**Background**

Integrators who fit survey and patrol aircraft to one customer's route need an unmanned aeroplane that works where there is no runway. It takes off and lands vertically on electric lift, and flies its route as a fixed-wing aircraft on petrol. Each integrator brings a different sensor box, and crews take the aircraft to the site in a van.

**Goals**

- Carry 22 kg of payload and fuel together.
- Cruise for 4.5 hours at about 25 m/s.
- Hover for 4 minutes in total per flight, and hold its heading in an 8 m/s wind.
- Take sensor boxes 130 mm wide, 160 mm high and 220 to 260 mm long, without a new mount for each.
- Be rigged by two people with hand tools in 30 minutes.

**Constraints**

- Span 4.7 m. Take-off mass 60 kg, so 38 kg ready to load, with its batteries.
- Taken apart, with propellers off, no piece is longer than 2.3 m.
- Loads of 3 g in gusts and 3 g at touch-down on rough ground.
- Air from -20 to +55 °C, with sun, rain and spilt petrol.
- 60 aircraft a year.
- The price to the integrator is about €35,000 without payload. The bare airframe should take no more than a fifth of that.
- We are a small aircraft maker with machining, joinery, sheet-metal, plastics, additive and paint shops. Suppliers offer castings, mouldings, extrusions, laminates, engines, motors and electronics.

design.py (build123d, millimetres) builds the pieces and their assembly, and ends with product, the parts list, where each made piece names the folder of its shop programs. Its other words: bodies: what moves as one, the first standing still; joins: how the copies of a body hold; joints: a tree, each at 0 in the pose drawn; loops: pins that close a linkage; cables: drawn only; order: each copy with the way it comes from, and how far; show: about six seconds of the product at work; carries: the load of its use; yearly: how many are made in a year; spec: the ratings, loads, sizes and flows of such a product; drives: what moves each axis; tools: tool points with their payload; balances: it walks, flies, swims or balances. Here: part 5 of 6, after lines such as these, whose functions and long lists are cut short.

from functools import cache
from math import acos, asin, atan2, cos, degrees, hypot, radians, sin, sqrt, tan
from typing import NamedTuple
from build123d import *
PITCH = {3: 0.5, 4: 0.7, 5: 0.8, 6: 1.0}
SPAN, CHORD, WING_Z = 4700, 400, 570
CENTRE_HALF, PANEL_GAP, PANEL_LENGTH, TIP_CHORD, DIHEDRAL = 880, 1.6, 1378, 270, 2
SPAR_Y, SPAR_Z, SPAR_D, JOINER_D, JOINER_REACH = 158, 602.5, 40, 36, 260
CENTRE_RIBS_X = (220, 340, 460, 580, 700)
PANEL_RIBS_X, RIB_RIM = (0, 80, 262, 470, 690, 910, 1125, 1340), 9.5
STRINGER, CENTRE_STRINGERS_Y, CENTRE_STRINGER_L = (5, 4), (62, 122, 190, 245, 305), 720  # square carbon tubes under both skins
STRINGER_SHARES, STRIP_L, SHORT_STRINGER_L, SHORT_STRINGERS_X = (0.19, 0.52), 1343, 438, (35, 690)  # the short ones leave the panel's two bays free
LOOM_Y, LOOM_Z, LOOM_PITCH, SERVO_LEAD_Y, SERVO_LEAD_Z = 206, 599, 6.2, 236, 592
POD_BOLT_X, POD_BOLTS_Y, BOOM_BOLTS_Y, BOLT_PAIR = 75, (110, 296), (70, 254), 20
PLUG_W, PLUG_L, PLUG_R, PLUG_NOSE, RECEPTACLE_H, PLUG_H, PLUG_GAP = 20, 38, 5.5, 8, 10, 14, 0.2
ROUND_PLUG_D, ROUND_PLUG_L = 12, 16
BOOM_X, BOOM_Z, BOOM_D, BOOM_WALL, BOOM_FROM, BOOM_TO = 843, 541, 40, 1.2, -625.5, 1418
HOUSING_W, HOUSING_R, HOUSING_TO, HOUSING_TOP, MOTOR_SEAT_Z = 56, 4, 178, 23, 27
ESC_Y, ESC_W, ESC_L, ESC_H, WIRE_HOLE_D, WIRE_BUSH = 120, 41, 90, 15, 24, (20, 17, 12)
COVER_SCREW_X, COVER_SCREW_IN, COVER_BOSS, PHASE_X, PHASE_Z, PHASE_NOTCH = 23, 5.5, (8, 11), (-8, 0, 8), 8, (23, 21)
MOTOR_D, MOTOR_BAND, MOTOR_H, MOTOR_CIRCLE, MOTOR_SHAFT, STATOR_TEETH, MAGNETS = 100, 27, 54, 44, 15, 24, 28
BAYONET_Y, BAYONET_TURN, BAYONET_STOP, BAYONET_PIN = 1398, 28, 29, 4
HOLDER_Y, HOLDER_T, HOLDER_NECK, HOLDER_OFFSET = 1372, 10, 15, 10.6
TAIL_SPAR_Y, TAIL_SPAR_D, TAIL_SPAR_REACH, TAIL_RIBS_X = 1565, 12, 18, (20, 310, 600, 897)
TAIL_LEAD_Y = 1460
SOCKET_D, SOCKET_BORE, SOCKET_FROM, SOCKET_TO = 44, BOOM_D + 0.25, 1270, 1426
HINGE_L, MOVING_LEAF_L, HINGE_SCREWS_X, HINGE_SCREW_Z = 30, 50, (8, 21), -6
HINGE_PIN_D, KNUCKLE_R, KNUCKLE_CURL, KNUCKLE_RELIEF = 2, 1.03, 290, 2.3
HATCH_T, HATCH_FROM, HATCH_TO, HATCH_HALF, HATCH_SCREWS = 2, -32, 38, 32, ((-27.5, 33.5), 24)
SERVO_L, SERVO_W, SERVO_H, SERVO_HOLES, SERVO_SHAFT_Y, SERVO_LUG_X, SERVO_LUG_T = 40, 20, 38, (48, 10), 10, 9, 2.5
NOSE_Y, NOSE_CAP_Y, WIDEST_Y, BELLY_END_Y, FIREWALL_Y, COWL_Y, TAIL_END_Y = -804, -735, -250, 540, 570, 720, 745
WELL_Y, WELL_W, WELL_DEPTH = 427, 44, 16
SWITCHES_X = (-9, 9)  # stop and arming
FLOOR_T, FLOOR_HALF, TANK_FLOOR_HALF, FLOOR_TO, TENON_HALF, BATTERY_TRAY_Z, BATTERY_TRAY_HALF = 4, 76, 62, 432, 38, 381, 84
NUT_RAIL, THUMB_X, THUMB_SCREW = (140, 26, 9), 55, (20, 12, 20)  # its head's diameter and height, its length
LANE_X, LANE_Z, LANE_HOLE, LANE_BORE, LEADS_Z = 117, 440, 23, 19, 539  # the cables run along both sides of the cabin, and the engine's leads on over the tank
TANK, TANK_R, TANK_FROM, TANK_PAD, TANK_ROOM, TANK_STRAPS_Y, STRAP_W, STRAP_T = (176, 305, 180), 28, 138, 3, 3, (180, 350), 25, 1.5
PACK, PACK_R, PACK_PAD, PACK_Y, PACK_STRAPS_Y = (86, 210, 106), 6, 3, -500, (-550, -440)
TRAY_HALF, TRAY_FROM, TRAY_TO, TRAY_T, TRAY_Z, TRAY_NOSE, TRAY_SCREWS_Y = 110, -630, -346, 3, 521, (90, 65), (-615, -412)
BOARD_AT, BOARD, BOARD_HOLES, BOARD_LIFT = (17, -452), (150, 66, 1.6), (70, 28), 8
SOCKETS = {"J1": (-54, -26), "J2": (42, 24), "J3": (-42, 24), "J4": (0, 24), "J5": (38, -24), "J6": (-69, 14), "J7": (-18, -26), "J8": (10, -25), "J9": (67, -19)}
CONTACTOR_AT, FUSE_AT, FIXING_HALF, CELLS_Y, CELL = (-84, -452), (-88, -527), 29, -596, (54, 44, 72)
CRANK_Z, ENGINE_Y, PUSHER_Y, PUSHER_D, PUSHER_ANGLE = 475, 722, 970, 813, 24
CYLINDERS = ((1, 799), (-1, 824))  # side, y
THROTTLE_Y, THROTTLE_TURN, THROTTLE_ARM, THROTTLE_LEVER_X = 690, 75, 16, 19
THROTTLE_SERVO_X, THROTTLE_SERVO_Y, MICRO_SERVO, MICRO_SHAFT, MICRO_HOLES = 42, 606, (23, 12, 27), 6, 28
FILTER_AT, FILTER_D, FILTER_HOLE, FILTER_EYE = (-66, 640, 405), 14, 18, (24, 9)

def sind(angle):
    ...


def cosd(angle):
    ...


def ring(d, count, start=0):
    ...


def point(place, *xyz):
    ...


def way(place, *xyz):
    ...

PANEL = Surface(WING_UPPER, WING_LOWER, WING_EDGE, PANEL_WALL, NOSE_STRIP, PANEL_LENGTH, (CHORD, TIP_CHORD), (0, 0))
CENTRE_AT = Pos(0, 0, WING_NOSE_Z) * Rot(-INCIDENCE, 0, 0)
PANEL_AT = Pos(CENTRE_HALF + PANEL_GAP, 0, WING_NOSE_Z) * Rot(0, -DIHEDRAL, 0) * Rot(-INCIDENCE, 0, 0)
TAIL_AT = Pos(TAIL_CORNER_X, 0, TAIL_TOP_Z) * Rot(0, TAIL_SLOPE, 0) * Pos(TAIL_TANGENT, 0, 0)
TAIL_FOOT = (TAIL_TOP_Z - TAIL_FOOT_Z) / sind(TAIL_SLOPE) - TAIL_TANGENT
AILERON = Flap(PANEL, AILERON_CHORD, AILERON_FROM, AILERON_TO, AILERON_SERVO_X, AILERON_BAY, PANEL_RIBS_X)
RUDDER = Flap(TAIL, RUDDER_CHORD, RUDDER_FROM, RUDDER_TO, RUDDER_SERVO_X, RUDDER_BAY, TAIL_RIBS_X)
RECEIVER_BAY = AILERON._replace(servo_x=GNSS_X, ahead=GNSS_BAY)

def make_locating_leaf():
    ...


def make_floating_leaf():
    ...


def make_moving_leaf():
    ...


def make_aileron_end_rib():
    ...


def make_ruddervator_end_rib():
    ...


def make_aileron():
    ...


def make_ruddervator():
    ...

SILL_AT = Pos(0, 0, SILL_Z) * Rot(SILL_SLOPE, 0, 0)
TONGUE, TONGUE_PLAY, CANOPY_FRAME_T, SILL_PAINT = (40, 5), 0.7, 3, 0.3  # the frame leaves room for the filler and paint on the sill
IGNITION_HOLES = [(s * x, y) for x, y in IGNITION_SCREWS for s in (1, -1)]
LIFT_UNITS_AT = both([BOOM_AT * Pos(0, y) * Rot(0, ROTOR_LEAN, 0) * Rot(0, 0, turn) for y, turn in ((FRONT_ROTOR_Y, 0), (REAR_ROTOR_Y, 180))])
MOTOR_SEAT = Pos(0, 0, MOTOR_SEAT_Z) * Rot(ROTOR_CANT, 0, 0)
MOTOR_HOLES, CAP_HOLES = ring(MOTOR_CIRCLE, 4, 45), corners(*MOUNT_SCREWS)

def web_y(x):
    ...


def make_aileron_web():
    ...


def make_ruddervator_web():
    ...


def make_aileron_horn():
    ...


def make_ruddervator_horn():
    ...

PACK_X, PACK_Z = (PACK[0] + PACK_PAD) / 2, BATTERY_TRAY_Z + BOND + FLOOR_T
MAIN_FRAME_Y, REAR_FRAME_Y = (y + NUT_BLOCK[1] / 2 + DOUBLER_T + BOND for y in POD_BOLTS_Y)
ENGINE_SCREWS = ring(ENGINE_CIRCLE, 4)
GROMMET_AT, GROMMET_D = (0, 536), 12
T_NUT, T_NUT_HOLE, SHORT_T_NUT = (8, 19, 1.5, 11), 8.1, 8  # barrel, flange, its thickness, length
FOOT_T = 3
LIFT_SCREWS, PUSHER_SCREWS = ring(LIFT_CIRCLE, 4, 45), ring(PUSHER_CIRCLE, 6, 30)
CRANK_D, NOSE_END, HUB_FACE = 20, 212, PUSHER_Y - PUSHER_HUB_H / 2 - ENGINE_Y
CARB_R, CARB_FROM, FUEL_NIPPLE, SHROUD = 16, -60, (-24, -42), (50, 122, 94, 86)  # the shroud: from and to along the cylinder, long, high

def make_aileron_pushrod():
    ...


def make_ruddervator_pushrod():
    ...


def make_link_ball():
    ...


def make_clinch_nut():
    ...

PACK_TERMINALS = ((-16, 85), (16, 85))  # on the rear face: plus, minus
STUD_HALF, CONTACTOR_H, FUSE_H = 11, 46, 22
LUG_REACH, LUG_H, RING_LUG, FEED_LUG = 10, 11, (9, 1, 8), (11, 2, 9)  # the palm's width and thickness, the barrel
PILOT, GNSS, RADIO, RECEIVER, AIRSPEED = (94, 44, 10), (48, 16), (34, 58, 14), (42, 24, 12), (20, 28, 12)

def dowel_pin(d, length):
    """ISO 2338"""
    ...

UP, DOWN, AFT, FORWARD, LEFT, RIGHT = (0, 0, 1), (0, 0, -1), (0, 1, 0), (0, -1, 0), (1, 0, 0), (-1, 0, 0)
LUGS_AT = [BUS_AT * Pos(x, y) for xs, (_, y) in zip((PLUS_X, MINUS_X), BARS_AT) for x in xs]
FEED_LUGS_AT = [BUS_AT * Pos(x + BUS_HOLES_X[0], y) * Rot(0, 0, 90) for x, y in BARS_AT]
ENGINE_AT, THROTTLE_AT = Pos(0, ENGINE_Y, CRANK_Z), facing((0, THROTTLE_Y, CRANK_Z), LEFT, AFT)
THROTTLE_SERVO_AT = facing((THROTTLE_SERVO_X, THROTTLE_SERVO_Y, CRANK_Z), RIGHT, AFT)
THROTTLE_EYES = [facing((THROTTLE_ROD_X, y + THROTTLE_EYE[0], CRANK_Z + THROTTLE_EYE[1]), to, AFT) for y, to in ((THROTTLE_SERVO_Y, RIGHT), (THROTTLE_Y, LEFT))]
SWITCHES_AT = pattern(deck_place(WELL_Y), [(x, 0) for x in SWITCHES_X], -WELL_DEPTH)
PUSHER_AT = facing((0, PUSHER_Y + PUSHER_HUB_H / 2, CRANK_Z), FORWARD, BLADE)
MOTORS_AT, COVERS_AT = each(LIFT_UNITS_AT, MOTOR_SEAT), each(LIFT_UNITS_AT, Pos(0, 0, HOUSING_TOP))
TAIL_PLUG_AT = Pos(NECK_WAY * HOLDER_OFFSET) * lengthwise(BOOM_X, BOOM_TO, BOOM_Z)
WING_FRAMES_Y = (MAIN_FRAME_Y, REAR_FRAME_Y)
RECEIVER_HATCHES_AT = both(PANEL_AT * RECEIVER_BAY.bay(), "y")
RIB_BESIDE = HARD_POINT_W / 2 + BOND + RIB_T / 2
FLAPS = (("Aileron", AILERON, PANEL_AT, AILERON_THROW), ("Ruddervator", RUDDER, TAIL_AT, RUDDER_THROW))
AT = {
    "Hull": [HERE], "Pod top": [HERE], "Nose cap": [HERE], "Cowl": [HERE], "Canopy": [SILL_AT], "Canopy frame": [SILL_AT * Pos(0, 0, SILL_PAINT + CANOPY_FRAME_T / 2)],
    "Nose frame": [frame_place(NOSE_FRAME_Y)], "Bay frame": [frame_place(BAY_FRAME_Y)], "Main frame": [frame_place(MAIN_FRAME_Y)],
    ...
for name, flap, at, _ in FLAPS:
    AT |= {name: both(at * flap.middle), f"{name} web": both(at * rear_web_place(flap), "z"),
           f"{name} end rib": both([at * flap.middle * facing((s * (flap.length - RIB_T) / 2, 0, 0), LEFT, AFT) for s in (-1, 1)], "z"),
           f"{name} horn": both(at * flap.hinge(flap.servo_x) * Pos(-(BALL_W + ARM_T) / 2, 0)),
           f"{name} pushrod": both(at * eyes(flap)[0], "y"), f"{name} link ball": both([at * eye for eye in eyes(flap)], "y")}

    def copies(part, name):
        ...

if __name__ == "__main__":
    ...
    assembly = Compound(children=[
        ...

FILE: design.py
        *copies(make_locating_leaf(), "Locating leaf"),  # Locating leaf
        *copies(make_floating_leaf(), "Floating leaf"),  # Floating leaf
        *copies(make_moving_leaf(), "Moving leaf"),  # Moving leaf
        *copies(dowel_pin(HINGE_PIN_D, HINGE_L), "Hinge pin"),  # Hinge pin
        *copies(make_clinch_nut(), "Hinge nut"),  # Hinge nut
        *copies(make_aileron(), "Aileron"),  # Aileron
        *copies(make_aileron_web(), "Aileron web"),  # Aileron web
        *copies(make_aileron_end_rib(), "Aileron end rib"),  # Aileron end rib
        *copies(make_aileron_horn(), "Aileron horn"),  # Aileron horn
        *copies(make_aileron_pushrod(), "Aileron pushrod"),  # Aileron pushrod
        *copies(make_link_ball(), "Aileron link ball"),  # Aileron link ball
        *copies(make_ruddervator(), "Ruddervator"),  # Ruddervator
        *copies(make_ruddervator_web(), "Ruddervator web"),  # Ruddervator web
        *copies(make_ruddervator_end_rib(), "Ruddervator end rib"),  # Ruddervator end rib
        *copies(make_ruddervator_horn(), "Ruddervator horn"),  # Ruddervator horn
        *copies(make_ruddervator_pushrod(), "Ruddervator pushrod"),  # Ruddervator pushrod
        *copies(make_link_ball(), "Ruddervator link ball"),  # Ruddervator link ball
    ])


# ---------------------------------------------------------------- the product

def every(*names):
    return [f"{name}-{k + 1}" for name in names for k in range(len(AT[name]))]


def share(k, parts, *names):
    """The k-th of so many equal shares of each piece's copies."""
    return [copy for name in names for n, copy in enumerate(every(name)) if n * parts // len(AT[name]) == k]


def place_of(copy):
    name, number = copy.rsplit("-", 1)
    return AT[name][int(number) - 1]


def xyz(vector, digits=3):
    return [round(v, digits) + 0.0 for v in vector]


def made(material, finish, *names):
    return {name: {"folder": name.lower().replace(" ", "_"), "material": material, "finish": finish} for name in names}


def standard(size, *names, finish=None):
    """Without a finish of its own it is blackened stainless steel."""
    return {name: {"bought": size, **({"finish": finish} if finish else {"material": "stainless steel", "finish": "blackened steel"})} for name in names}


def bought(what, material, finish, grams, threads=()):
    return {"bought": what, "material": material, "finish": finish, "grams": grams, **({"threads": list(threads)} if threads else {})}


def thread(d, start, end, male=False):
    return {"male": male, "d": d, "pitch": PITCH[d], "from": xyz(start), "to": xyz(end)}


WHITE, BLACK, CARBON, BRIGHT = "white paint", "black plastic", "#1e1e20 plastic", "aluminium"
SIDES = ("Left", "Right")
LIFT_MOTOR = "outrunner motor 100 x 54, 24N28P, 50 rpm/V, 89 V, 60 A, 4 kW"
ENGINE = "gasoline aero motor, two-stroke flat twin 120 cc, 13 N m, 6500 rpm at most, with carburettor, choke and mufflers"
SERVO, THROTTLE_SERVO = "digital servo 40 x 20, steel gears, 7.4 V 2.5 A, 3.5 N m, with arm", "digital micro servo 23 x 12, 7.4 V 1 A, 0.8 N m, with arm"
LATCH = "over-centre draw latch 26 x 80 with safety catch and keeper"
HELD_LEAVES = ("Locating leaf", "Floating leaf")
PANEL_RIBS, TAIL_RIBS = [f"Panel rib {k + 1}" for k in range(len(PANEL_RIBS_X))], [f"Tail rib {k + 1}" for k in range(len(TAIL_RIBS_X))]
FRAMES = ("Nose frame", "Bay frame", "Main frame", "Rear frame", "Gear frame", "Firewall", "Cabin frame")
GEAR_PLATES = ("Front gear plate", "Rear gear plate")
ON_TRAY = ("Telemetry radio", "Control receiver", "Airspeed sensor")

PIECES = {
    **made("ASA", WHITE, "Hull", "Pod top", "Canopy", "Aileron", "Ruddervator"),
    **made("plywood", WHITE, "Centre upper skin", "Centre lower skin", *(f"{side} {skin} skin" for side in SIDES for skin in ("upper", "lower", "tail outer", "tail inner"))),
    **made("spruce", WHITE, "Centre nose strip", "Panel nose strip", "Tail nose strip", "Centre edge strip", "Panel edge strip"),
    **made("PA12", WHITE, "Nose cap", "Cowl", "Servo hatch", "Receiver hatch", "Aileron horn", "Ruddervator horn", *(f"{side} {what}" for side in SIDES for what in ("wing tip", "tail root", "apex", "blister"))),
    **made("PA12", "white plastic", "Pod hard point", "Boom hard point", "Wing servo frame", "Left tail servo frame", "Right tail servo frame", "Plug holder", "Bus base", "Bus cover",
           "Left joiner block", "Right joiner block", "Pod plug seat", "Throttle bracket"),
    **made("PA12", "black paint", "Controller cover", "Controller cap", "Pylon", "Switch well", "Boom plug seat", "Boom cap"),
    **made("plywood", "plywood", *FRAMES, *PANEL_RIBS, *TAIL_RIBS, "Floor", "Battery tray", *GEAR_PLATES, "Gear post", "Canopy frame", "Equipment tray", "Autopilot plate",
           "Centre rib", "Centre end rib", "Main web", "Aileron web", "Ruddervator web", "Nose rib", "Longeron", "Bay wall", "Nut rail", "Payload stop"),
    **made("plywood", WHITE, "Aileron end rib", "Ruddervator end rib"),
    **made("HDPE", "#e9e7dc plastic", "Drip tray"),
    **made("spruce", "spruce", "Tray rail"), **made("foam", "dark grey plastic", "Tank pad", "Battery pad"), **made("copper", "copper", "Bus bar"), **made("FR4", "#2e7d3a plastic", "Servo board"),
    **made("aluminium 7075-T6", "black anodised", "Left boom", "Right boom", "Landing arch"),
    **made("aluminium 6061-T6", "black anodised", "Motor housing", "Motor cap", "Tube cap", "Boom saddle", "Lift washer", "Pusher washer"),
    **made("aluminium 6061-T6", BRIGHT, "Nut block", "Doubler", "Standoff", "Engine plate", "Firewall plate", "Front sleeve", "Rear sleeve", "Lock pin"),
    **made("aluminium 6061-T6", WHITE, "Tail socket"), **made("aluminium 5052-H32", BRIGHT, "Heat shield"), **made("stainless steel 304", "stainless steel", *HELD_LEAVES, "Moving leaf"),
    **standard("ISO2338 2x30", "Hinge pin", finish="stainless steel"),
    "Hinge nut": {"bought": "CLINCH M3", "material": "hardened stainless steel 420", "finish": "stainless steel"},  # the kind that is made for stainless sheet
    **standard("ISO4762 M3x14", "Link screw", "Throttle link screw"), **standard("ISO4762 M4x10", "Motor screw"), **standard("ISO4762 M4x12", "Fixing screw"),
    **standard("ISO4762 M4x16", "Mount screw"), **standard("TAPPING 2.9x9.5", "Cover screw", "Shield screw"),
    **standard("ISO4762 M4x20", "Lock screw"), **standard("ISO4762 M5x12", "Engine screw"), **standard("ISO4762 M5x16", "Doubler bolt"), **standard("ISO4762 M5x20", "Nut block screw", "Clamp screw"),
    **standard("ISO4762 M5x25", "Firewall bolt"), **standard("ISO4762 M5x30", "Rear boom bolt"), **standard("ISO4762 M5x35", "Rear wing bolt"), **standard("ISO4762 M5x45", "Pusher screw"),
    **standard("ISO4762 M6x40", "Isolator screw"), **standard("ISO4762 M6x16", "Standoff screw"), **standard("ISO4762 M6x50", "Front boom bolt"), **standard("ISO4762 M6x60", "Front wing bolt"),
    **standard("ISO7380 M3x5", "Web screw"), **standard("ISO7380 M3x6", "Board screw", "Ignition screw"), **standard("ISO7380 M3x8", "Latch screw"), **standard("ISO7380 M4x8", "Apex screw"),
    **standard("ISO7380 M4x20", "Propeller screw"), **standard("ISO7380 M5x6", "Lug screw"), **standard("ISO7380 M5x8", "Feed screw"), **standard("ISO7380 M6x20", "Gear screw"),
    **standard("ISO7380 M3x16", "Wall screw"), **standard("TAPPING 2.2x6.5", "Hatch screw", "Receiver screw", "Leaf screw", "Throttle screw", finish="stainless steel"),
    **standard("TAPPING 2.9x9.5", "Servo screw", "Bus cover screw", "Plug screw", "Receptacle screw", finish="zinc steel"),
    **standard("TAPPING 2.9x13", "Tray screw", "Bracket screw", finish="zinc steel"),
    **standard("ISO10511 M3", "Spacer nut", "Link nut", "Throttle link nut", finish="zinc steel"), **standard("ISO10511 M4", "Fixing nut", finish="zinc steel"),
    **standard("ISO10511 M5", "Firewall nut", "Doubler nut", finish="zinc steel"), **standard("ISO4035 M10x0.75", "Filler nut"),
    **{name: bought("wide washer ISO 7093 M5", "steel", "zinc steel", 1.5) for name in ("Nut block washer", "Firewall washer")},
    "Snubbing washer": bought("wide washer ISO 7093 M6", "steel", "zinc steel", 2.8),
    "Thumb screw": bought("knurled thumb screw M6 x 20 with nylon head", "steel", BLACK, 8, [thread(6, (0, 0, 0), (0, 0, -THUMB_SCREW[2]), True)]),
    "Fuel filler": bought("self-sealing fuel filler with M10 x 0.75 bush, for 3 mm hose", "aluminium", BRIGHT, 6, [{"male": True, "d": 10, "pitch": 0.75, "from": [0, 0, 0], "to": [0, 0, 12]}]),
    **standard("ISO2338 4x44", "Bayonet pin", finish="stainless steel"), **standard("ISO2338 4x10", "Clocking pin", finish="stainless steel"),
    **standard("INSERT M4x5", "Apex insert", finish="brass"), **standard("ISO4035 M6x0.75", "Switch nut"),
    **{name: bought(f"sealed {poles} toggle switch 6 A with M6 x 0.75 bush", "plastic", BLACK, 6, [{**thread(6, (0, 0, -FOOT_T), (0, 0, 5), True), "pitch": 0.75}])
       for name, poles in (("Stop switch", "double-pole"), ("Arming switch", "single-pole"))},
    **{name: bought(f"tee nut M6 x {length}", "steel", "zinc steel", grams, [thread(6, (0, 0, T_NUT[2]), (0, 0, -length))])
       for name, length, grams in (("Tee nut", T_NUT[3], 6), ("Short tee nut", SHORT_T_NUT, 5))},
    **{name: bought("bonded nut plate M3", "stainless steel", "stainless steel", 1.5, [thread(3, (0, 0, -1.2), (0, 0, 5))]) for name in ("Nut plate", "Wall nut plate")},
    "Board spacer": bought("hexagon spacer M3 x 8, male-female", "brass", "brass", 2, [thread(3, (0, 0, 0), (0, 0, -8), True), thread(3, (0, 0, BOARD_LIFT), (0, 0, 2))]),
    "Latch": bought(LATCH, "steel", "black paint", 28), "Keeper": bought(LATCH, "steel", "black paint", 7),
    "Main spar": bought("roll-wrapped carbon tube 40 x 36.2 x 1760, 0 and 45 degree plies, mandrel bore", "carbon fibre", CARBON, 620),
    "Rear spar": bought("roll-wrapped carbon tube 16 x 12.2 x 1760, mandrel bore", "carbon fibre", CARBON, 230),
    "Joiner": bought("ground carbon tube 36 h9 x 32 x 520", "carbon fibre", CARBON, 172), "Dowel": bought("ground carbon tube 12 h9 x 8 x 180", "carbon fibre", CARBON, 18),
    **{name: bought(f"pultruded square carbon tube 5 x 5 x 4 x {length}", "carbon fibre", CARBON, grams)
       for name, length, grams in (("Centre stringer", CENTRE_STRINGER_L, 10), ("Long stringer", STRIP_L, 19), ("Short stringer", SHORT_STRINGER_L, 6))},
    "Tail spar": bought("carbon tube 12 x 10 x 942", "carbon fibre", CARBON, 50), "Spar cap": bought(f"pultruded carbon strip 10 x 2 x {STRIP_L}", "carbon fibre", CARBON, 42),
    "Motor stator": bought(LIFT_MOTOR, "aluminium", "black anodised", 520, [thread(4, (x, y, 0), (x, y, 8)) for x, y in MOTOR_HOLES]),
    "Motor rotor": bought(LIFT_MOTOR, "aluminium", "black anodised", 330, [thread(4, (x, y, MOTOR_H), (x, y, MOTOR_H - 8)) for x, y in LIFT_SCREWS]),
    "Motor bearing": bought(LIFT_MOTOR, "steel", "steel", 16),
    "Speed controller": bought("potted brushless speed controller 24S 80 A", "aluminium", "black anodised", 140),
    "Anticlockwise propeller": bought("carbon propeller 36 x 11.5 with winglets, anticlockwise", "carbon fibre", CARBON, 135),
    "Clockwise propeller": bought("carbon propeller 36 x 11.5 with winglets, clockwise", "carbon fibre", CARBON, 135),
    "Pusher propeller": bought("carbon pusher propeller 32 x 16", "carbon fibre", CARBON, 290),
    "Engine": bought(ENGINE, "aluminium", "#a4a4a4 paint", 1900, [thread(5, (x, 0, z), (x, 10, z)) for x, z in ENGINE_SCREWS]),
    "Crankshaft": bought(ENGINE, "steel", "steel", 850, [thread(5, (x, y, HUB_FACE), (x, y, HUB_FACE - 15)) for x, y in PUSHER_SCREWS]),
    "Muffler": bought(ENGINE, "aluminium", "#77777a paint", 190), "Butterfly": bought(ENGINE, "brass", "brass", 8),
    "Isolator": bought("fuel-proof shouldered isolating bush 20 x 11, for a 13 hole", "rubber FKM", "black rubber", 5),
    "Isolator sleeve": bought("spacer sleeve 8 x 6.2 x 25", "steel", "zinc steel", 4),
    "Ignition box": bought("twin capacitor-discharge ignition 7.4 V 1 A", "aluminium", BRIGHT, 170, [thread(3, (x, y, 0), (x, y, -4)) for x, y in IGNITION_HOLES]),
    "Throttle servo": bought(THROTTLE_SERVO, "aluminium", "black anodised", 21), "Throttle output": bought(THROTTLE_SERVO, "steel", "steel", 2),
    "Servo": bought(SERVO, "aluminium", "black anodised", 74), "Servo arm": bought(SERVO, "aluminium", BRIGHT, 6),
    **{f"{name} {part}": bought(f"M3 {name.lower()} pushrod with two ball links", "steel", "steel", grams)
       for name in ("Aileron", "Ruddervator", "Throttle") for part, grams in (("pushrod", 8), ("link ball", 1))},
    "Fuel tank": bought("gasoline tank 9 L with service cap and three barbed elbows: weighted pickup, fill, and vent from its crown", "HDPE", "#e9e7dc plastic", 430),
    "Fuel filter": bought("in-line gasoline filter for 3 mm hose", "aluminium", BRIGHT, 12),
    **{name: bought(f"nitrile grommet {sizes}", "rubber NBR", "black rubber", 1)
       for name, sizes in (("Cable grommet", "12 x 7 x 9"), ("Lane grommet", "23 x 19 x 6"), ("Vent grommet", "9 x 5 x 2"), ("Hose grommet", "9 x 5 x 9"), ("Filter grommet", "18 x 13.5 x 9"))},
    "Drain spout": bought("nitrile sleeved grommet 9 x 5 x 1, with a tail 8 x 50", "rubber NBR", "black rubber", 2),
    "Wire bush": bought("rubber cable bush 20 x 17 x 12", "rubber", "black rubber", 1),
    **{name: {**bought(f"webbing strap 25 x {length} with cam buckle", "fabric", BLACK, grams), "flexible": True}
       for name, length, grams in (("Tank strap", 800, 22), ("Battery strap", 650, 18), ("Avionics strap", 450, 14), ("Payload strap", 900, 24))},
    "Lift battery": bought("lithium-polymer pack 12S 44.4 V 14 Ah 20 C, with protection, thermistor and two shrouded 7 mm sockets", "plastic", "#30343a plastic", 3950),
    "Avionics battery": bought("lithium-ion pouch pack 2S 7.4 V 12.5 Ah 2 C, with protection and thermistor", "plastic", "#30343a plastic", 370),
    "Contactor": bought("sealed DC contactor 120 V 125 A, 250 A for a minute, with precharge and terminal boots, coil 7.4 V 0.5 A", "plastic", BLACK, 190),
    "Main fuse": bought("slow fuse 125 V 200 A in a holder with current and voltage sensor and terminal boots", "plastic", BLACK, 70),
    "Ring lug": bought("insulated copper flag lug M5, 10 AWG", "copper", "tin", 4), "Feed lug": bought("insulated copper flag lug M5, 6 AWG", "copper", "tin", 7),
    "Autopilot": bought("autopilot with inertial sensors, barometer and two redundant supply inputs, 5 V 3 W", "aluminium", "#d9691e paint", 75), "Damper": bought("rubber damper 10 x 10", "rubber", "black rubber", 1),
    "Satellite receiver": bought("satellite receiver with compass, CAN bus, 5 V 0.5 W", "plastic", BLACK, 36), "Telemetry radio": bought("telemetry radio with aerial, 5 V 4 W", "aluminium", BRIGHT, 45),
    "Control receiver": bought("radio control receiver, 5 V 0.5 W", "plastic", BLACK, 14), "Airspeed sensor": bought("airspeed sensor, 5 V 0.05 W", "plastic", BLACK, 8),
    "Pitot tube": bought("pitot-static tube 8 x 115", "aluminium", BRIGHT, 12),
    "Wing receptacle": bought("flanged blind-mate receptacle, 4 x 80 A and 12 signal contacts", "plastic", BLACK, 28),
    **{name: bought("flanged blind-mate plug, 4 x 80 A and 12 signal contacts, with guide pin", "plastic", BLACK, 32) for name in ("Pod plug", "Boom plug")},
    **{f"{name} {half}": bought(f"keyed circular {half} 12, {poles}", "plastic", BLACK, 4) for name, poles in (("Panel", "7 x 5 A"), ("Tail", "3 x 7 A")) for half in ("receptacle", "plug")},
}

# ---- what moves

ROTORS = ("left front rotor", "left rear rotor", "right front rotor", "right rear rotor")
# Left front and right rear turn anticlockwise from above, the other two clockwise.
# With the full 22 kg aboard each carries 158 N in hover, at 3300 rpm and 6.7 N m; at 4000 rpm it gives 235 N for 10 N m.
ROTOR_TURNS = (1, -1, -1, 1)
PROPELLERS = ("Anticlockwise propeller-1", "Clockwise propeller-1", "Clockwise propeller-2", "Anticlockwise propeller-2")
SURFACES = [(f"{side.lower()} {name.lower()}", name, s, throw) for name, _, _, throw in FLAPS for s, side in enumerate(SIDES)]


def hinge(name, moves, place, along=UP, on="airframe", **more):
    return {"name": name, "type": "hinge", "on": on, "moves": moves, "at": xyz(place.position), "axis": xyz(way(place, *along), 6), **more}


def drive(joint, fixed, moving, rated, peak, speed):
    return {"joint": joint, "by": [fixed, moving], "rated": rated, "peak": peak, "speed": speed, "brake": False}


# Rated and peak N m and degrees a second at each control surface: the servo's, after its linkage
AT_SURFACE = {"Aileron": (1.8, 3.5, 260), "Ruddervator": (1.5, 2.9, 380)}

THROTTLE_LINK = ("Throttle link ball", "Throttle link screw", "Throttle link nut")
BODIES = {"airframe": ["Hull-1"], "pusher": every("Crankshaft", "Pusher propeller", "Pusher washer", "Pusher screw"),
          "throttle": ["Butterfly-1", *share(1, 2, *THROTTLE_LINK)], "throttle arm": ["Throttle output-1", *share(0, 2, *THROTTLE_LINK)], "throttle rod": every("Throttle pushrod")}
JOINTS = [hinge("pusher", "pusher", PUSHER_AT), hinge("throttle", "throttle", THROTTLE_AT, range=[0, THROTTLE_TURN]),
          hinge("throttle servo", "throttle arm", THROTTLE_SERVO_AT), hinge("throttle link", "throttle rod", THROTTLE_EYES[0], on="throttle arm")]
DRIVES = [drive("pusher", "Engine-1", "Crankshaft-1", 8, 13, 6500 * 6), drive("throttle", "Throttle servo-1", "Throttle output-1", 0.4, 0.8, 400)]
LOOPS = [{"between": ["throttle rod", "throttle"], "at": xyz(THROTTLE_EYES[1].position), "axis": LEFT}]
for k, rotor in enumerate(ROTORS):
    BODIES[rotor] = [PROPELLERS[k], *share(k, 4, "Motor rotor", "Lift washer", "Propeller screw")]
    JOINTS += [hinge(rotor, rotor, MOTORS_AT[k])]
    DRIVES += [drive(rotor, *share(k, 4, "Motor stator", "Motor rotor"), 7, 11, 4000 * 6)]
for k, (surface, name, s, throw) in enumerate(SURFACES):
    balls, screws, nuts = share(s, 2, f"{name} link ball"), share(k, 4, "Link screw"), share(k, 4, "Link nut")
    BODIES[surface] = [*share(s, 2, name, f"{name} horn", f"{name} end rib"), *share(k, 4, "Moving leaf", "Leaf screw"), balls[1], screws[1], nuts[1]]
    BODIES[f"{surface} arm"], BODIES[f"{surface} rod"] = [*share(k, 4, "Servo arm"), balls[0], screws[0], nuts[0]], share(s, 2, f"{name} pushrod")
    JOINTS += [hinge(surface, surface, AT[name][s], LEFT, range=[-throw, throw]), hinge(f"{surface} servo", f"{surface} arm", AT["Servo arm"][k]),
               hinge(f"{surface} link", f"{surface} rod", place_of(balls[0]), on=f"{surface} arm")]
    LOOPS += [{"between": [f"{surface} rod", surface], "at": xyz(place_of(balls[1]).position), "axis": xyz(way(place_of(balls[1]), *UP), 6)}]
    DRIVES += [drive(surface, *share(k, 4, "Servo", "Servo arm"), *AT_SURFACE[name])]


# ---- what holds it together

def joined(kind, these, those):
    return [[a, b, kind] for a in these for b in those]


def paired(kind, these, those):
    """Each copy of the first list with the copy of the second that it belongs to."""
    return [[a, those[k * len(those) // len(these)], kind] for k, a in enumerate(these)]


HARD_POINTS, CENTRE_SKINS, SPARS = every("Pod hard point", "Boom hard point"), every("Centre upper skin", "Centre lower skin"), every("Main spar", "Rear spar")
BOOMS, CENTRE_STRIPS = every("Left boom", "Right boom"), every("Centre stringer")
JOINS = [
    *joined("glue", every(*FRAMES, "Nose cap", "Longeron"), every("Hull", "Pod top")), *joined("glue", every("Pod top", *GEAR_PLATES), every("Hull")),
    *joined("glue", every("Gear post"), every("Hull", "Pod top", GEAR_PLATES[0])), *paired("glue", every("Gear post"), every("Longeron")), *joined("glue", every("Gear frame"), every(GEAR_PLATES[1])),
    *joined("press", every("Fuel filter"), every("Filter grommet")),

    *joined("glue", every("Floor"), every(*GEAR_PLATES, *FRAMES[1:4], "Cabin frame", "Tank pad")), *joined("glue", every("Tray rail"), every(*FRAMES[:2])),
    *paired("glue", every("Nut rail"), every("Bay frame", "Floor")), *paired("glue", every("Short tee nut"), every("Nut rail")),
    *joined("glue", every("Longeron"), every(*FRAMES)), *joined("glue", every("Cowl"), every("Firewall")), *paired("glue", every("Tee nut"), every(*GEAR_PLATES)),
    *paired("glue", every("Doubler"), every(*FRAMES[2:4])),
    *joined("glue", every("Switch well", "Pod plug seat"), every("Pod top")), *joined("glue", every("Pitot tube"), every("Nose cap")), *joined("glue", every("Canopy frame"), every("Canopy")),
    *paired("glue", every("Nut plate"), every("Pod top", "Canopy")), *joined("glue", every("Wall nut plate"), every("Main frame")),
    *joined("tie", every("Avionics strap"), every("Avionics battery", "Equipment tray")), *joined("tie", every("Payload strap"), every("Floor")),
    *joined("tie", every("Tank strap"), every("Fuel tank", "Drip tray", "Floor")), *joined("tie", every("Battery strap"), every("Lift battery", "Battery tray")),
    ["Battery pad-1", "Lift battery-1", "glue"], *paired("glue", every("Satellite receiver"), every("Receiver hatch")),
    *joined("glue", every(*ON_TRAY), every("Equipment tray")), *joined("glue", every("Autopilot"), every("Autopilot plate")),
    # Each controller is bedded in heat-conducting adhesive: its housing and the boom, in the rotor's wash, are its heat sink
    *paired("glue", every("Speed controller"), every("Motor housing")),
    *joined("glue", every("Damper"), every("Equipment tray", "Autopilot plate")), *joined("glue", every("Bus bar"), every("Bus base")),
    *joined("glue", every("Centre rib", "Centre end rib") + HARD_POINTS, SPARS + CENTRE_SKINS),
    *paired("glue", CENTRE_STRIPS, 2 * CENTRE_SKINS), *joined("glue", every("Centre nose strip", "Centre edge strip"), CENTRE_SKINS), *joined("glue", every("Centre nose strip"), every("Centre rib", "Centre end rib")),
    *paired("glue", every("Front sleeve"), HARD_POINTS), *paired("glue", every("Rear sleeve"), HARD_POINTS), *paired("glue", every("Panel receptacle"), every("Centre end rib")),
    *[join for name in ("Boom cap", "Pylon", "Boom plug seat", "Plug holder") for join in paired("glue", every(name), BOOMS)], *paired("glue", every("Tail receptacle"), every("Plug holder")),
    *[join for name in ("Tube cap", "Motor cap", "Controller cap") for join in paired("clamp", every(name), BOOMS)], *paired("glue", every("Wire bush"), every("Motor housing")),
    *paired("press", every("Clocking pin"), [copy for s in (0, 1) for copy in share(s, 2, "Motor housing", "Boom saddle")]), *paired("press", every("Bayonet pin"), every("Tail socket")),
    *paired("press", every("Tail plug"), every("Tail receptacle")), *joined("press", every("Apex insert"), every("Left apex")),
]
# Spars, joiners, dowels, lock pins, sleeves and plug seats are bonded in jigs, which take up the play of their holes
# The pod's frames are bonded with their four nut blocks bolted to a plate that has the wing's bolt pattern
for s, side in enumerate(SIDES):
    JOINS += joined("glue", share(s, 2, "Centre stringer"), share(s, 2, "Centre rib")[1:])
    ribs, skins, holder = share(s, 2, *PANEL_RIBS, "Nose rib"), every(f"{side} upper skin", f"{side} lower skin"), every(f"{side} joiner block")
    long, short = share(s, 2, "Long stringer"), share(s, 2, "Short stringer")
    JOINS += [*joined("glue", ribs + holder + share(s, 2, "Aileron web", "Panel nose strip", "Panel edge strip") + every(f"{side} wing tip"), skins),
              *joined("glue", ribs[:1] + ribs[2:] + holder, share(s, 2, "Main web")), *joined("glue", ribs[:3] + share(s, 2, "Joiner", "Spar cap"), holder),
              *joined("glue", share(s, 2, "Spar cap"), share(s, 2, "Main web")), *paired("glue", share(s, 2, "Spar cap"), skins),
              *joined("glue", long[:2], skins[:1]), *joined("glue", long[2:] + short, skins[1:]), *joined("glue", long + share(s, 2, "Panel nose strip"), ribs[2:8]),
              *joined("glue", short[:1], ribs[1:4]), *joined("glue", short[1:], ribs[4:7]),
              *joined("glue", share(s, 2, "Joiner", "Panel plug"), ribs[:1]), *joined("glue", share(s, 2, "Dowel"), ribs[:2]), *joined("glue", share(s, 2, "Lock pin"), ribs[::8]),
              *joined("glue", share(s, 2, "Aileron web"), ribs[2:8]), *joined("glue", share(s, 2, "Wing servo frame"), skins[1:])]
    ribs, skins, ends = share(s, 2, *TAIL_RIBS), every(f"{side} tail outer skin", f"{side} tail inner skin"), every(f"{side} tail root", f"{side} apex")
    JOINS += [*joined("glue", ribs + ends + share(s, 2, "Ruddervator web", "Tail nose strip"), skins), *joined("glue", ribs + ends, share(s, 2, "Tail spar")),
              *joined("glue", share(s, 2, "Ruddervator web"), ribs), *joined("glue", every(f"{side} tail servo frame"), skins[1:]), *joined("glue", every(f"{side} blister"), skins[:1]),
              *joined("glue", share(s, 2, "Tail socket"), ends[:1])]
for k, (_, name, s, _) in enumerate(SURFACES):
    held = share(k, 4, *HELD_LEAVES)
    JOINS += [*joined("glue", held, share(s, 2, f"{name} web")), *paired("press", share(k, 4, "Hinge nut"), held), *paired("glue", share(k, 4, "Hinge pin"), held),
              *joined("glue", share(k, 4, "Moving leaf") + share(s, 2, f"{name} horn", f"{name} end rib"), share(s, 2, name))]


# ---- order of assembly

def put(copies, toward=UP, travel=60, **more):
    return [{"put": list(copies), "from": xyz(Vector(*toward), 6), "travel": travel, **more}] if copies else []


def one_by_one(copies, toward=UP, travel=60):
    return [step for copy in copies for step in put([copy], toward, travel)]


def own_way(copies, along=UP, travel=40):
    """Each copy comes along an axis of its own; those that come the same way share a step."""
    ways = {}
    for copy in copies:
        ways.setdefault(tuple(xyz(way(place_of(copy), *along), 5)), []).append(copy)
    return [step for toward, those in ways.items() for step in put(those, toward, travel)]


def first(*copies):
    return [{"put": list(copies)}]


def group(name, *steps):
    return [{"group": name, "steps": [step for some in steps for step in some]}]


def fitted(name, *steps, toward=UP, travel=60, **more):
    return group(name, *steps) + put([f"@{name}"], toward, travel, **more)


def along_path(copies, *moves):
    return [{"put": list(copies), "path": [xyz(move) for move in moves]}]


def strapped(name):
    return [{"put": every(name), "in_place": "tied"}]


def hinged(k):
    """A control surface is screwed to its web before the skins close over that."""
    surface, name, s, _ = SURFACES[k]
    flap, ends = AT[name][s], share(s, 2, f"{name} end rib")
    nuts, parts = share(k, 4, "Hinge nut"), zip(share(k, 4, *HELD_LEAVES), share(k, 4, "Moving leaf"), share(k, 4, "Hinge pin"))
    hinges = [fitted(f"{surface} hinge {n + 1}", first(held), own_way(nuts[2 * n:2 * n + 2], travel=10), put([moving], way(flap, *AFT), 15), own_way([pin], travel=HINGE_L + 5),
                     toward=way(flap, *FORWARD), travel=20) for n, (held, moving, pin) in enumerate(parts)]
    return fitted(surface, first(*share(s, 2, name)), *(put([end], (place_of(end).position - flap.position).normalized(), 10) for end in ends),
                  *hinges, own_way(share(k, 4, "Leaf screw")), own_way(share(s, 2, f"{name} horn"), DOWN),
                  put(share(s, 2, f"{name} web"), way(flap, *FORWARD), 20), own_way(share(k, 4, "Web screw")), toward=way(flap, *UP))


def controls(k):
    """Lifts a servo into its bay from below and links it to its control surface."""
    surface, name, s, _ = SURFACES[k]
    bay, pins = AT["Servo hatch"][k], way(AT["Servo arm"][k], *UP)
    return [*fitted(f"{surface} servo", first(*share(k, 4, "Servo hatch")), put(share(k, 4, "Servo", "Servo arm"), way(bay, *UP)), own_way(share(k, 4, "Servo screw")), toward=way(bay, *DOWN)),
            *own_way(share(k, 4, "Hatch screw")), *put(share(s, 2, f"{name} pushrod", f"{name} link ball"), pins, 25), *own_way(share(k, 4, "Link screw"), travel=20),
            *own_way(share(k, 4, "Link nut"), travel=10)]


def outward(s):
    return RIGHT if s else LEFT


def centre_wing():
    """The looms are laid in before the skins close; their ends hang out of the four windows, where the receptacles are wired."""
    steps, up = first(*SPARS), way(CENTRE_AT, *UP)
    for s in (0, 1):
        ribs = share(s, 2, "Centre rib")
        steps += one_by_one([ribs[0], *share(s, 2, "Pod hard point"), *ribs[1:], *share(s, 2, "Boom hard point", "Centre end rib", "Panel receptacle")], outward(s), CENTRE_HALF)
    return group("centre wing", steps, own_way(CENTRE_STRIPS), put(every("Centre nose strip"), way(CENTRE_AT, *FORWARD)), put(every("Centre edge strip"), way(CENTRE_AT, *AFT)),
                 put(CENTRE_SKINS[1:], -up), put(CENTRE_SKINS[:1], up), put(every("Front sleeve", "Rear sleeve")), put(every("Wing receptacle"), DOWN), put(every("Receptacle screw"), DOWN))


def outer_panel(s):
    side, at = SIDES[s], AT[f"{SIDES[s]} upper skin"][0]
    up, out, aft, ribs = way(at, *UP), way(at, *outward(s)), way(at, *AFT), share(s, 2, *PANEL_RIBS)
    return fitted(f"{side} panel", first(*share(s, 2, "Main web")), put(ribs[2:], up), put([f"{side} joiner block-1"], aft), put(ribs[1:2], aft), put(share(s, 2, "Nose rib"), -aft),
                  put(ribs[:1], -out), hinged(s), own_way(share(s, 2, "Spar cap", "Long stringer", "Short stringer")), put(share(s, 2, "Panel nose strip"), -aft),
                  put(share(s, 2, "Panel edge strip"), aft), put(share(s, 2, "Joiner", "Dowel", "Lock pin"), outward(1 - s), 2 * JOINER_REACH), put(share(s, 2, "Panel plug"), outward(1 - s)),
                  fitted(f"{side} underside", first(f"{side} lower skin-1"), own_way(share(s, 2, "Wing servo frame")), toward=-up), put([f"{side} upper skin-1"], up),
                  put([f"{side} wing tip-1"], out), controls(s),
                  fitted(f"{side} receiver", first(*share(s, 2, "Receiver hatch")), own_way(share(s, 2, "Satellite receiver")), toward=way(RECEIVER_HATCHES_AT[s], *DOWN)),
                  own_way(share(s, 2, "Receiver screw")), toward=outward(s), travel=JOINER_REACH + 20)


def lift_unit(k):
    return fitted(ROTORS[k] + " unit", first(*share(k, 4, "Motor housing")), own_way([share(k // 2, 2, "Clocking pin")[k % 2]]),
                  put(share(k, 4, "Motor stator", "Motor rotor", "Motor bearing"), way(MOTORS_AT[k], *UP)),
                  *(own_way(share(k, 4, name)) for name in ("Motor screw", "Wire bush", "Speed controller", "Controller cover", "Cover screw")), toward=way(LIFT_UNITS_AT[k], *UP))


def boom(s):
    """Its wires are drawn up through the window and wired to the plug's underside before that is screwed down."""
    saddles = zip(share(s, 2, "Boom saddle"), share(s, 2, "Clocking pin")[2:])
    return fitted(f"{SIDES[s]} boom", first(BOOMS[s]), put(share(s, 2, "Boom cap"), FORWARD), *(fitted(f"pinned {saddle}", first(saddle), put([pin])) for saddle, pin in saddles),
                  put(share(s, 2, "Pylon", "Boom plug seat")), put(share(s, 2, "Boom plug")), put(share(2 + s, 4, "Plug screw")),
                  fitted(f"{SIDES[s]} boom connector", first(*share(s, 2, "Plug holder")), put(share(s, 2, "Tail receptacle"), AFT), toward=AFT),
                  lift_unit(2 * s), lift_unit(2 * s + 1), own_way(share(s, 2, "Tube cap", "Motor cap", "Controller cap"), DOWN), own_way(share(s, 2, "Clamp screw", "Mount screw")), toward=DOWN)


def tail_half(s):
    side, at = SIDES[s], AT[f"{SIDES[s]} tail outer skin"][0]
    up, down_the_panel = way(at, *UP), way(at, *outward(s))
    apex = fitted("apex", first("Left apex-1"), put(every("Apex insert")), toward=-down_the_panel) if s == 0 else put(["Right apex-1"], -down_the_panel)
    return fitted(f"{side} tail", first(*share(s, 2, "Tail spar")), put(share(s, 2, *TAIL_RIBS[:2]), -down_the_panel, 400), put(share(s, 2, *TAIL_RIBS[2:]), down_the_panel, 400),
                  hinged(2 + s), put(share(s, 2, "Tail nose strip"), FORWARD),
                  fitted(f"{side} tail underside", first(f"{side} tail inner skin-1"), own_way([f"{side} tail servo frame-1"]), toward=-up), put([f"{side} tail outer skin-1"], up),
                  put([f"{side} blister-1"], up), apex,
                  fitted(f"{side} tail foot", first(*share(s, 2, "Tail socket")), own_way(share(s, 2, "Bayonet pin"), travel=SOCKET_D + 6), put([f"{side} tail root-1"], AFT, 150), toward=down_the_panel),
                  controls(2 + s), toward=AFT, travel=200, turn={"at": xyz(place_of(BOOMS[s]).position), "axis": AFT, "angle": BAYONET_TURN * (1 - 2 * s)})


def with_nut_blocks(k):
    """A frame with its doubler and nut blocks, slid forward over the floor."""
    return fitted(FRAMES[2 + k], first(f"{FRAMES[2 + k]}-1"), put(every("Lane grommet", "Wall nut plate") * (k == 0), AFT), put(share(k, 2, "Doubler"), FORWARD), put(share(k, 2, "Nut block", "Doubler bolt"), FORWARD),
                  put(share(k, 2, "Nut block washer"), AFT), put(share(k, 2, "Nut block screw", "Doubler nut"), AFT), toward=AFT, travel=FLOOR_TO - WING_FRAMES_Y[k] + 40)


def with_tee_nuts(name, carrier, nuts, toward):
    return fitted(name, first(carrier), own_way(nuts), toward=toward)


def skeleton():
    """The pod's frames are set up on the floor and the longerons, and go into the hull as one."""
    rails = [(f"nut rail {k + 1}", f"Nut rail-{k + 1}", share(k, 2, "Short tee nut")) for k in (0, 1)]
    plates = [(name.lower(), f"{name}-1", share(k, 2, "Tee nut")) for k, name in enumerate(GEAR_PLATES)]
    return fitted("skeleton", first("Floor-1"), put(every("Tank pad")), with_nut_blocks(0), with_nut_blocks(1), put(every("Cabin frame"), DOWN, 200), put(every("Bay frame"), FORWARD),
                  with_tee_nuts(*rails[0], AFT), *(with_tee_nuts(*one, DOWN) for one in (rails[1], *plates)), put(every("Gear post", "Gear frame"), travel=200),
                  *(put(share(s, 2, "Longeron"), outward(s)) for s in (0, 1)), put(every("Nose frame"), FORWARD), put(every("Tray rail")),
                  fitted("firewall", first("Firewall-1"), put(every("Cable grommet", "Hose grommet"), AFT),
                         fitted("engine mount", first("Firewall plate-1"), put(every("Standoff"), AFT), put(every("Standoff screw"), FORWARD), toward=AFT),
                         put(every("Firewall bolt"), AFT), put(every("Firewall washer"), FORWARD), put(every("Firewall nut"), FORWARD), toward=AFT), travel=260)


def engine():
    """The throttle's servo goes on before the cowl; the engine brings its isolators and the throttle's rod with it."""
    return [*fitted("throttle servo", first("Throttle bracket-1"), put(every("Throttle servo", "Throttle output"), RIGHT), put(every("Throttle screw"), RIGHT), toward=AFT, travel=150),
            *put(every("Bracket screw"), AFT, 150),
            *fitted("cowl", first("Cowl-1"), put(every("Vent grommet", "Fuel filler"), DOWN), put(every("Filler nut")), put(every("Filter grommet"), AFT, 20),
                    own_way(every("Ignition box"), DOWN), own_way(every("Ignition screw")), put(every("Heat shield"), AFT), put(every("Shield screw"), AFT), toward=AFT, travel=200),
            *fitted("engine", first(*every("Engine", "Crankshaft", "Butterfly", "Muffler")),
                    fitted("engine plate", first("Engine plate-1"), own_way(every("Isolator")), put(every("Isolator sleeve"), FORWARD), toward=FORWARD, travel=100),
                    put(every("Engine screw"), FORWARD), put(every("Throttle pushrod", "Throttle link ball"), LEFT), put(["Throttle link nut-2"], FORWARD), own_way(["Throttle link screw-2"]),
                    toward=AFT, travel=150),
            *put(every("Snubbing washer"), AFT, 150), *put(every("Isolator screw"), AFT, 150),
            *along_path(["Throttle link nut-1"], (0, 20, 0), (0, 0, -25), (-25, 0, 0), (0, 0, -200)), *own_way(["Throttle link screw-1"], travel=150),
            *along_path(every("Fuel filter"), (0, 34, 0), (-FILTER_AT[0], 0, 0), (0, 0, -200))]


ORDER = [
    *first("Hull-1"), *skeleton(),
    *fitted("nose", first("Nose cap-1"), put(every("Pitot tube"), FORWARD, 130), travel=200),
    *fitted("deck", first("Pod top-1"), own_way(every("Nut plate")[:4], travel=15), put(every("Pod plug seat"), DOWN),
            fitted("switches", first("Switch well-1"), own_way(every("Stop switch", "Arming switch"), DOWN), own_way(every("Switch nut")), toward=way(AT["Switch well"][0], *UP)), travel=200),
    *put(every("Pod plug")), *put(share(0, 2, "Plug screw")),
    *put(every("Landing arch"), DOWN), *put(every("Gear screw"), DOWN), *engine(),
    # the hoses are laid before the tank goes in, and pushed on its elbows from the cabin once it is home
    *group("tank", first("Drip tray-1"), put(every("Fuel tank"))), *along_path(["@tank"], (0, -465, 0), (0, 0, 35), (0, -22, 0), (0, 0, 300)), *strapped("Tank strap"),
    *put(every("Drain spout"), DOWN),
    *along_path(every("Bay wall"), (0, -24, 0), (0, 0, 16), (0, -160, 0), (0, 0, 250)), *along_path(every("Wall screw"), (0, -20, 0), (0, 0, 12), (0, -200, 0), (0, 0, 300)),
    *along_path(every("Payload stop"), (0, 0, 300)), *put(share(1, 2, "Thumb screw")), *strapped("Payload strap"),
    *fitted("avionics", first("Equipment tray-1"), put(every("Contactor", "Main fuse", "Bus base", "Board spacer", "Damper", *ON_TRAY)), put(every("Fixing screw")),
            put(every("Fixing nut", "Spacer nut"), DOWN), put(every("Bus bar")), put(every("Ring lug", "Feed lug")), put(every("Lug screw", "Feed screw")),
            *(put(every(name)) for name in ("Bus cover", "Bus cover screw", "Servo board", "Board screw", "Autopilot plate", "Autopilot")), travel=200),
    *put(every("Tray screw"), travel=120), *one_by_one(every("Avionics battery"), travel=120), *strapped("Avionics strap"),
    *group("lift packs", first("Battery tray-1"), put(["Lift battery-1"]), put(every("Battery pad"), RIGHT), put(["Lift battery-2"], RIGHT), strapped("Battery strap")),
    *along_path(["@lift packs"], (0, 12, 0), (0, 0, 2), (0, 290, 0), (0, 0, 300)), *along_path(share(0, 2, "Thumb screw"), (0, 0, 25), (0, 60, 0), (0, 0, 300)),
    *centre_wing(), *put(["@centre wing"]), *put(every("Front wing bolt", "Rear wing bolt"), travel=80),
    *boom(0), *boom(1), *put(every("Front boom bolt", "Rear boom bolt"), travel=80),
    *put(every("Tail plug"), AFT), *tail_half(0), *tail_half(1), *put(every("Apex screw")), *outer_panel(0), *outer_panel(1), *put(every("Lock screw")),
    *own_way(PROPELLERS), *own_way(every("Lift washer")), *own_way(every("Propeller screw")),
    *(step for name in ("Pusher propeller", "Pusher washer", "Pusher screw") for step in put(every(name), AFT)),
    *group("canopy", first("Canopy-1"), own_way(every("Nut plate")[4:], travel=15), own_way(every("Canopy frame"), DOWN), own_way(every("Keeper")), own_way(every("Latch screw")[4:])),
    *along_path(["@canopy"], way(SILL_AT, 0, TONGUE[1] + 1, 0), way(SILL_AT, 0, 0, 150)), *own_way(every("Latch")), *own_way(every("Latch screw")[:4]),
]


# ---- cables and hoses

def lead(d, finish, *points):
    return [{"d": d, "finish": finish, "through": [["airframe", xyz(Vector(at), 1), xyz(Vector(to).normalized())] for at, to in points]}]


def both_sides(leads):
    flip = lambda v: [-v[0] + 0.0, v[1], v[2]]
    return leads + [{**one, "through": [[body, flip(at), flip(to)] for body, at, to in one["through"]]} for one in leads]


def local(place, *points):
    return [(point(place, *at), way(place, *to)) for at, to in points]


def arch(d, finish, start, end):
    """Up from one terminal, across, and down onto another."""
    a, b = Vector(start), Vector(end)
    run = Vector(b.X - a.X, b.Y - a.Y)
    r = min(4.5 * d, run.length / 2)
    top, over = max(a.Z, b.Z) + r, run.normalized()
    level = lambda p, z: Vector(p.X, p.Y, z)
    crown = [level(a, top) + over * r, level(b, top) - over * r][:1 + (run.length > 2 * r + 1)]
    legs = [[(level(p, top - r), to)] * (top - r > p.Z + 1) for p, to in ((a, UP), (b, DOWN))]
    return lead(d, finish, (a, UP), *legs[0], *((p, over) for p in crown), *legs[1], (b, DOWN))


def socket(name, x=0):
    return point(AT["Servo board"][0], SOCKETS[name][0] + x, SOCKETS[name][1], BOARD[2])


def on_top(name, height, x=0, y=0):
    return point(AT[name][0], x, y, height)


RED, DARK, GREY, HOSE = "red rubber", "black rubber", "dark grey rubber", "yellow plastic"
FEED_D, POWER_D, PHASE_D, LOOM_D, SERVO_LEAD_D, LEAD_D, HOSE_D = 7.5, 5.5, 5, 6, 4, 3, 5
TURN_R, AROUND_TRAY_X, OVER_BUS_Z = 19, TRAY_HALF + 13, TRAY_Z + 60
WIRES_Y = [LOOM_Y + LOOM_PITCH * (k - 2.5) for k in range(6)]  # on the backs of the blind-mate connectors: two pairs, the loom, the panel's lead
BUNDLE = [(0, 0), *ring(2 * LOOM_PITCH, 6)]  # the places in a lane


def battery_cables():
    """Plus and minus rise side by side at the tray's right edge."""
    face, z = PACK_Y + PACK[1] / 2 + 8, PACK_Z + PACK_TERMINALS[0][1]
    inner, outer = (PACK_X + x for x, _ in PACK_TERMINALS)
    rising = lambda y: [((-outer - 32, y, z), RIGHT), ((-AROUND_TRAY_X, y, z + 31), UP), ((-AROUND_TRAY_X, y, z + 72), UP)]
    fuse = [on_top("Main fuse", FUSE_H + 8, 0, s * STUD_HALF) for s in (-1, 1)]
    contactor = [on_top("Contactor", CONTACTOR_H + 8, 0, s * STUD_HALF) for s in (-1, 1)]
    plus, minus = (point(lug, 0, LUG_REACH, LUG_H) for lug in FEED_LUGS_AT)
    crown = Vector((minus.X - AROUND_TRAY_X) / 2, (minus.Y + face + 42) / 2, minus.Z + 29)
    return [*lead(FEED_D, RED, ((-inner, face, z), AFT), ((0, face + inner, z), LEFT), ((inner, face, z), FORWARD)),
            *lead(FEED_D, RED, ((-outer, face, z), AFT), *rising(face + 32), ((-AROUND_TRAY_X + 3, face, z + 104), (0.1, -1, 0)), ((-AROUND_TRAY_X + 8, CONTACTOR_AT[1], z + 106), (0.1, -1, 0)),
                  (fuse[0] + Vector(-14, 22, 28), (0.6, -1, 0)), (fuse[0], DOWN)),
            *arch(FEED_D, RED, fuse[1], contactor[0]), *arch(FEED_D, RED, contactor[1], plus),
            *lead(FEED_D, DARK, ((outer, face, z), AFT), ((outer - 42, face + 42, z), RIGHT), *rising(face + 42), (crown, minus - crown + Vector(0, 0, 29)), (minus, DOWN))]


def in_lane(s, slot, y):
    return (s * (LANE_X + BUNDLE[slot][0]), y, LANE_Z + BUNDLE[slot][1]), AFT


def down_the_lane(s, slot):
    """From behind the tray down the cabin's side, and along it through the main frame."""
    x, z = BUNDLE[slot]
    return [((s * (LANE_X - 14 + x), TRAY_TO + 44 + z, TRAY_Z - 14 + z / 2), (0.35 * s, 0.35, -1)), in_lane(s, slot, WIDEST_Y + 10), in_lane(s, slot, MAIN_FRAME_Y + 20)]


def up_to_plug(s, slot, y):
    x, z = POD_BOLT_X + 2 * TURN_R, WING_Z - PLUG_H
    return [in_lane(s, slot, y - 30), ((s * x, y, LANE_Z + 36), UP), ((s * x, y, z - 2 * TURN_R), UP), ((s * (x - TURN_R), y, z - TURN_R), (-s, 0, 0)), ((s * POD_BOLT_X, y, z), UP)]


def over_the_bus(name, x, s, slot):
    """From a socket of the board to a lane."""
    start = socket(name, x)
    return [(start, UP), ((start.X, start.Y, OVER_BUS_Z - 24), UP), ((start.X, start.Y + 24, OVER_BUS_Z), AFT),
            ((s * (LANE_X / 2 + 2 * slot), TRAY_TO + 6, OVER_BUS_Z - 10), (0.9 * s, 1, -0.6)), *down_the_lane(s, slot)]


def slack_in_wing(y, z):
    """A wave between each two ribs, so that a receptacle can be drawn out of its window."""
    ribs = (*CENTRE_RIBS_X, BOOM_X - RIB_BESIDE - TURN_R)
    return [((x, y + wave, z), LEFT) for a, b in zip(ribs, ribs[1:]) for x, wave in ((a, 0), ((a + b) / 2, 14))]


def lift_cables():
    leads, back = [], WING_Z + RECEPTACLE_H
    for s, name in ((1, "J2"), (-1, "J3")):
        lugs = sorted((point(lug, 0, LUG_REACH, LUG_H) for lug in LUGS_AT if s * lug.position.X > 0), key=lambda top: s * top.X)
        away = Vector(s, 0.6).normalized()
        for top, slot, y, finish in zip(lugs, (3, 4, 0, 1), WIRES_Y, 2 * (RED, DARK)):
            leads += lead(POWER_D, finish, (top, UP), (top + away * 22 + Vector(0, 0, 22), away), *down_the_lane(s, slot), *up_to_plug(s, slot, y))
        leads += lead(LOOM_D, GREY, *over_the_bus(name, 0, s, 2), *up_to_plug(s, 2, WIRES_Y[4]))
    left = []
    for y, (d, finish) in zip(WIRES_Y, [(POWER_D, RED), (POWER_D, DARK)] * 2 + [(LOOM_D, GREY)]):
        left += lead(d, finish, ((POD_BOLT_X + 6, y, back), UP), ((POD_BOLT_X + 6 + TURN_R, y, LOOM_Z), LEFT), *slack_in_wing(y, LOOM_Z),
                     ((BOOM_X - 6 - TURN_R, y, LOOM_Z), LEFT), ((BOOM_X - 6, y, back), DOWN))
    for unit, s in zip(LIFT_UNITS_AT, (-1, 1)):
        for d, finish, x, y, z in ((POWER_D, RED, -5, 0, -6), (POWER_D, DARK, 5, 0, -6), (LEAD_D, GREY, 0, 6, 0)):
            rise, drop = local(unit, ((0.8 * x, ESC_Y + y + 16 - z, z), FORWARD), ((0.8 * x, ESC_Y + y, 16), UP), ((0.8 * x, ESC_Y + y, HOUSING_TOP), UP)), WING_Z - PLUG_H - BOOM_Z - z
            left += lead(d, finish, ((BOOM_X - s * x, LOOM_Y + s * (7 + y), WING_Z - PLUG_H), DOWN), ((BOOM_X - s * x, LOOM_Y + s * (7 + y + drop), BOOM_Z + z), (0, s, 0)), *rise)
        for x in PHASE_X:
            left += lead(PHASE_D, DARK, *local(unit, ((x, ESC_Y - ESC_L / 2, HOUSING_TOP + PHASE_Z + 3), FORWARD)),
                         *local(unit * MOTOR_SEAT, ((x, sqrt((MOTOR_D / 2 - 1) ** 2 - x * x), PHASE_Z), FORWARD)))
    return leads + both_sides(left)


def spare_turn(x, y, z, r, s):
    """One turn of slack in a lead that runs along s * X, so that what lies on a hatch can be drawn out and unplugged."""
    return [((x + s * r * sind(a), y + s * r * (cosd(a) - 1), z + SERVO_LEAD_D * (a - 180) / 300), (s * cosd(a), -s * sind(a), 0)) for a in range(0, 361, 90)]


def servo_cables():
    shaft_z, hairpin = HATCH_T + SERVO_W / 2, TAIL_SPAR_Y - 28
    midway = lambda x, y: ((x, y, (PANEL.height(x, y, 1) + PANEL.height(x, y, -1)) / 2), (1, -0.08, 0))
    return both_sides([
        *lead(SERVO_LEAD_D, GREY, ((POD_BOLT_X + 6, WIRES_Y[5], WING_Z + RECEPTACLE_H), UP), ((POD_BOLT_X + 6 + TURN_R, WIRES_Y[5] + 1, LOOM_Z - 3), (1, 0.1, 0)),
              *slack_in_wing(SERVO_LEAD_Y - 4, SERVO_LEAD_Z), *(((x, SERVO_LEAD_Y, SERVO_LEAD_Z), LEFT) for x in (BOOM_X - RIB_BESIDE, CENTRE_HALF - ROUND_PLUG_L))),
        *lead(SERVO_LEAD_D, GREY, ((CENTRE_HALF + ROUND_PLUG_L, SERVO_LEAD_Y + 1.5, SERVO_LEAD_Z), LEFT),
              *local(PANEL_AT, midway(83, 232), midway(263, 215), *spare_turn(*midway(390, 202)[0], 22, 1), midway(470, 192)),
              *local(PANEL_AT * AILERON.bay(), ((-SERVO_H / 2, 0, shaft_z), LEFT))),
        *lead(LEAD_D, GREY, ((CENTRE_HALF + ROUND_PLUG_L, SERVO_LEAD_Y - 2, SERVO_LEAD_Z), LEFT),
              *local(PANEL_AT, midway(83, 226), midway(263, 202), *(midway(x, web_y(x) + 20) for x in PANEL_RIBS_X[3:7]), *spare_turn(*midway(1160, 146)[0], 14, 1)),
              *local(PANEL_AT * RECEIVER_BAY.bay(), (((HATCH_FROM + HATCH_TO - GNSS[0]) / 2, 0, HATCH_T + 9), LEFT))),
        *lead(SERVO_LEAD_D, GREY, ((BOOM_X, LOOM_Y, WING_Z - PLUG_H), DOWN), *(((BOOM_X, y, BOOM_Z - 12), AFT) for y in (LOOM_Y + 27, SOCKET_FROM)),
              *local(TAIL_PLUG_AT, *(((0, 0, z), UP) for z in (HOLDER_Y - BOOM_TO, -ROUND_PLUG_L)))),
        # the hairpin in the tail's root lets the plug be pulled out past the socket's mouth
        *lead(SERVO_LEAD_D, GREY, *local(TAIL_PLUG_AT, ((0, 0, ROUND_PLUG_L), UP)),
              *local(TAIL_AT, ((TAIL_FOOT + 8, hairpin, 0), AFT), ((TAIL_FOOT - 4, hairpin + 12, 0), RIGHT), *(((TAIL_FOOT - 16, y, 0), FORWARD) for y in (hairpin, TAIL_LEAD_Y + 14)),
                     *(((x, TAIL_LEAD_Y, 0), RIGHT) for x in (TAIL_FOOT - 30, TAIL_RIBS_X[3], TAIL_RIBS_X[2])), *spare_turn(540, TAIL_LEAD_Y, 0, 18, -1)),
              *local(TAIL_AT * RUDDER.bay(), ((2, -42, shaft_z), RIGHT), ((-10, -30, shaft_z), AFT), ((-10, -SERVO_L / 2, shaft_z), AFT)))])


def engine_cables():
    def over_the_tank(x, s, slot):
        """From the board along a lane, up the tank's side and aft through the rear frame at x."""
        side, y = TANK[0] / 2 + 14, REAR_FRAME_Y - 26 - 4 * slot
        return [*over_the_bus("J4", x, s, slot), ((s * side, y - 24, LANE_Z - 5), AFT), ((s * side, y, LANE_Z + 19), UP), ((s * side, y, LEADS_Z - 34), UP),
                ((s * (side - 34), y, LEADS_Z), (-s, 0, 0)), ((x + 20 * s, y, LEADS_Z), (-s, 0, 0)), *(((x, at, LEADS_Z), AFT) for at in (y + 20, REAR_FRAME_Y + 16))]

    aft = lambda s: [*over_the_tank(6 * s, s, 6), ((22 * s, WELL_Y, LEADS_Z), AFT), *(((1.6 * s, y, GROMMET_AT[1]), AFT) for y in (FIREWALL_Y - 20, FIREWALL_Y + 8))]
    box = AT["Ignition box"][0]

    def plug_lead(s, y):
        return lead(PHASE_D, GREY, *local(box, ((18 * s, 24, -10), AFT)), ((36 * s, TAIL_END_Y, CRANK_Z + 52), (0.9 * s, 1, -0.2)), ((s * (SHROUD[1] - 6), y - 18, CRANK_Z + 51), (s, 0.6, 0)),
                    ((s * (SHROUD[1] + 18), y - 3, CRANK_Z + 26), DOWN), ((s * (SHROUD[1] + 18), y, CRANK_Z + 4.5), DOWN))

    return [*lead(SERVO_LEAD_D, GREY, *over_the_tank(0, 1, 5), *local(SWITCHES_AT[0], ((-2, -30, -16), AFT), ((-2, -0.4, -16), AFT))),
            *lead(LEAD_D, GREY, *local(SWITCHES_AT[0], ((-2, 0.4, -16), AFT), ((SWITCHES_X[1], 11.4, -16), LEFT)), *local(SWITCHES_AT[1], ((2, 0.4, -16), FORWARD))),
            *lead(LEAD_D, GREY, *aft(-1), *local(box, ((-3, -24, -10), AFT))),
            *lead(LEAD_D, GREY, *aft(1), ((30, THROTTLE_SERVO_Y - MICRO_SHAFT, GROMMET_AT[1]), LEFT), *local(THROTTLE_SERVO_AT, ((-MICRO_SHAFT, -36, -16), AFT), ((-MICRO_SHAFT, -MICRO_SERVO[1] / 2, -16), AFT))),
            *lead(LEAD_D, GREY, *local(box, ((0, 24, -10), AFT)), ((0, TAIL_END_Y, CRANK_Z + 51), (0, 1, -0.2)), ((0, 845, CRANK_Z + 44), (0, 1, -0.2)), ((0, 900, CRANK_Z + 18.5), (0, 1, -0.5))),
            *(one for s, y in CYLINDERS for one in plug_lead(s, y + 14))]


def avionics_cables():
    port = lambda x, y: on_top("Autopilot", PILOT[2] + 1.5, x, y)
    cells = [point(place, 0, STRAP_W / 2 + 4, CELL[2]) for place in AT["Avionics battery"]]
    return [*arch(LOOM_D, GREY, cells[0], socket("J7")), *arch(LOOM_D, GREY, cells[1], socket("J1")), *arch(LOOM_D, GREY, socket("J5"), port(28, 10)),
            *arch(LEAD_D, GREY, socket("J8"), port(38, 10)), *arch(LEAD_D, GREY, socket("J9"), on_top("Telemetry radio", RADIO[2], 10, 22)),
            *arch(LEAD_D, GREY, socket("J6"), on_top("Contactor", CONTACTOR_H, 12)), *arch(LEAD_D, GREY, on_top("Main fuse", FUSE_H, 9), port(-38, 10)),
            *arch(LEAD_D, GREY, on_top("Airspeed sensor", AIRSPEED[2]), port(-38, -10)), *arch(LEAD_D, GREY, on_top("Control receiver", RECEIVER[2], 10), port(28, -10)),
            *arch(LEAD_D, GREY, on_top("Telemetry radio", RADIO[2], 0, -15), port(38, -10))]
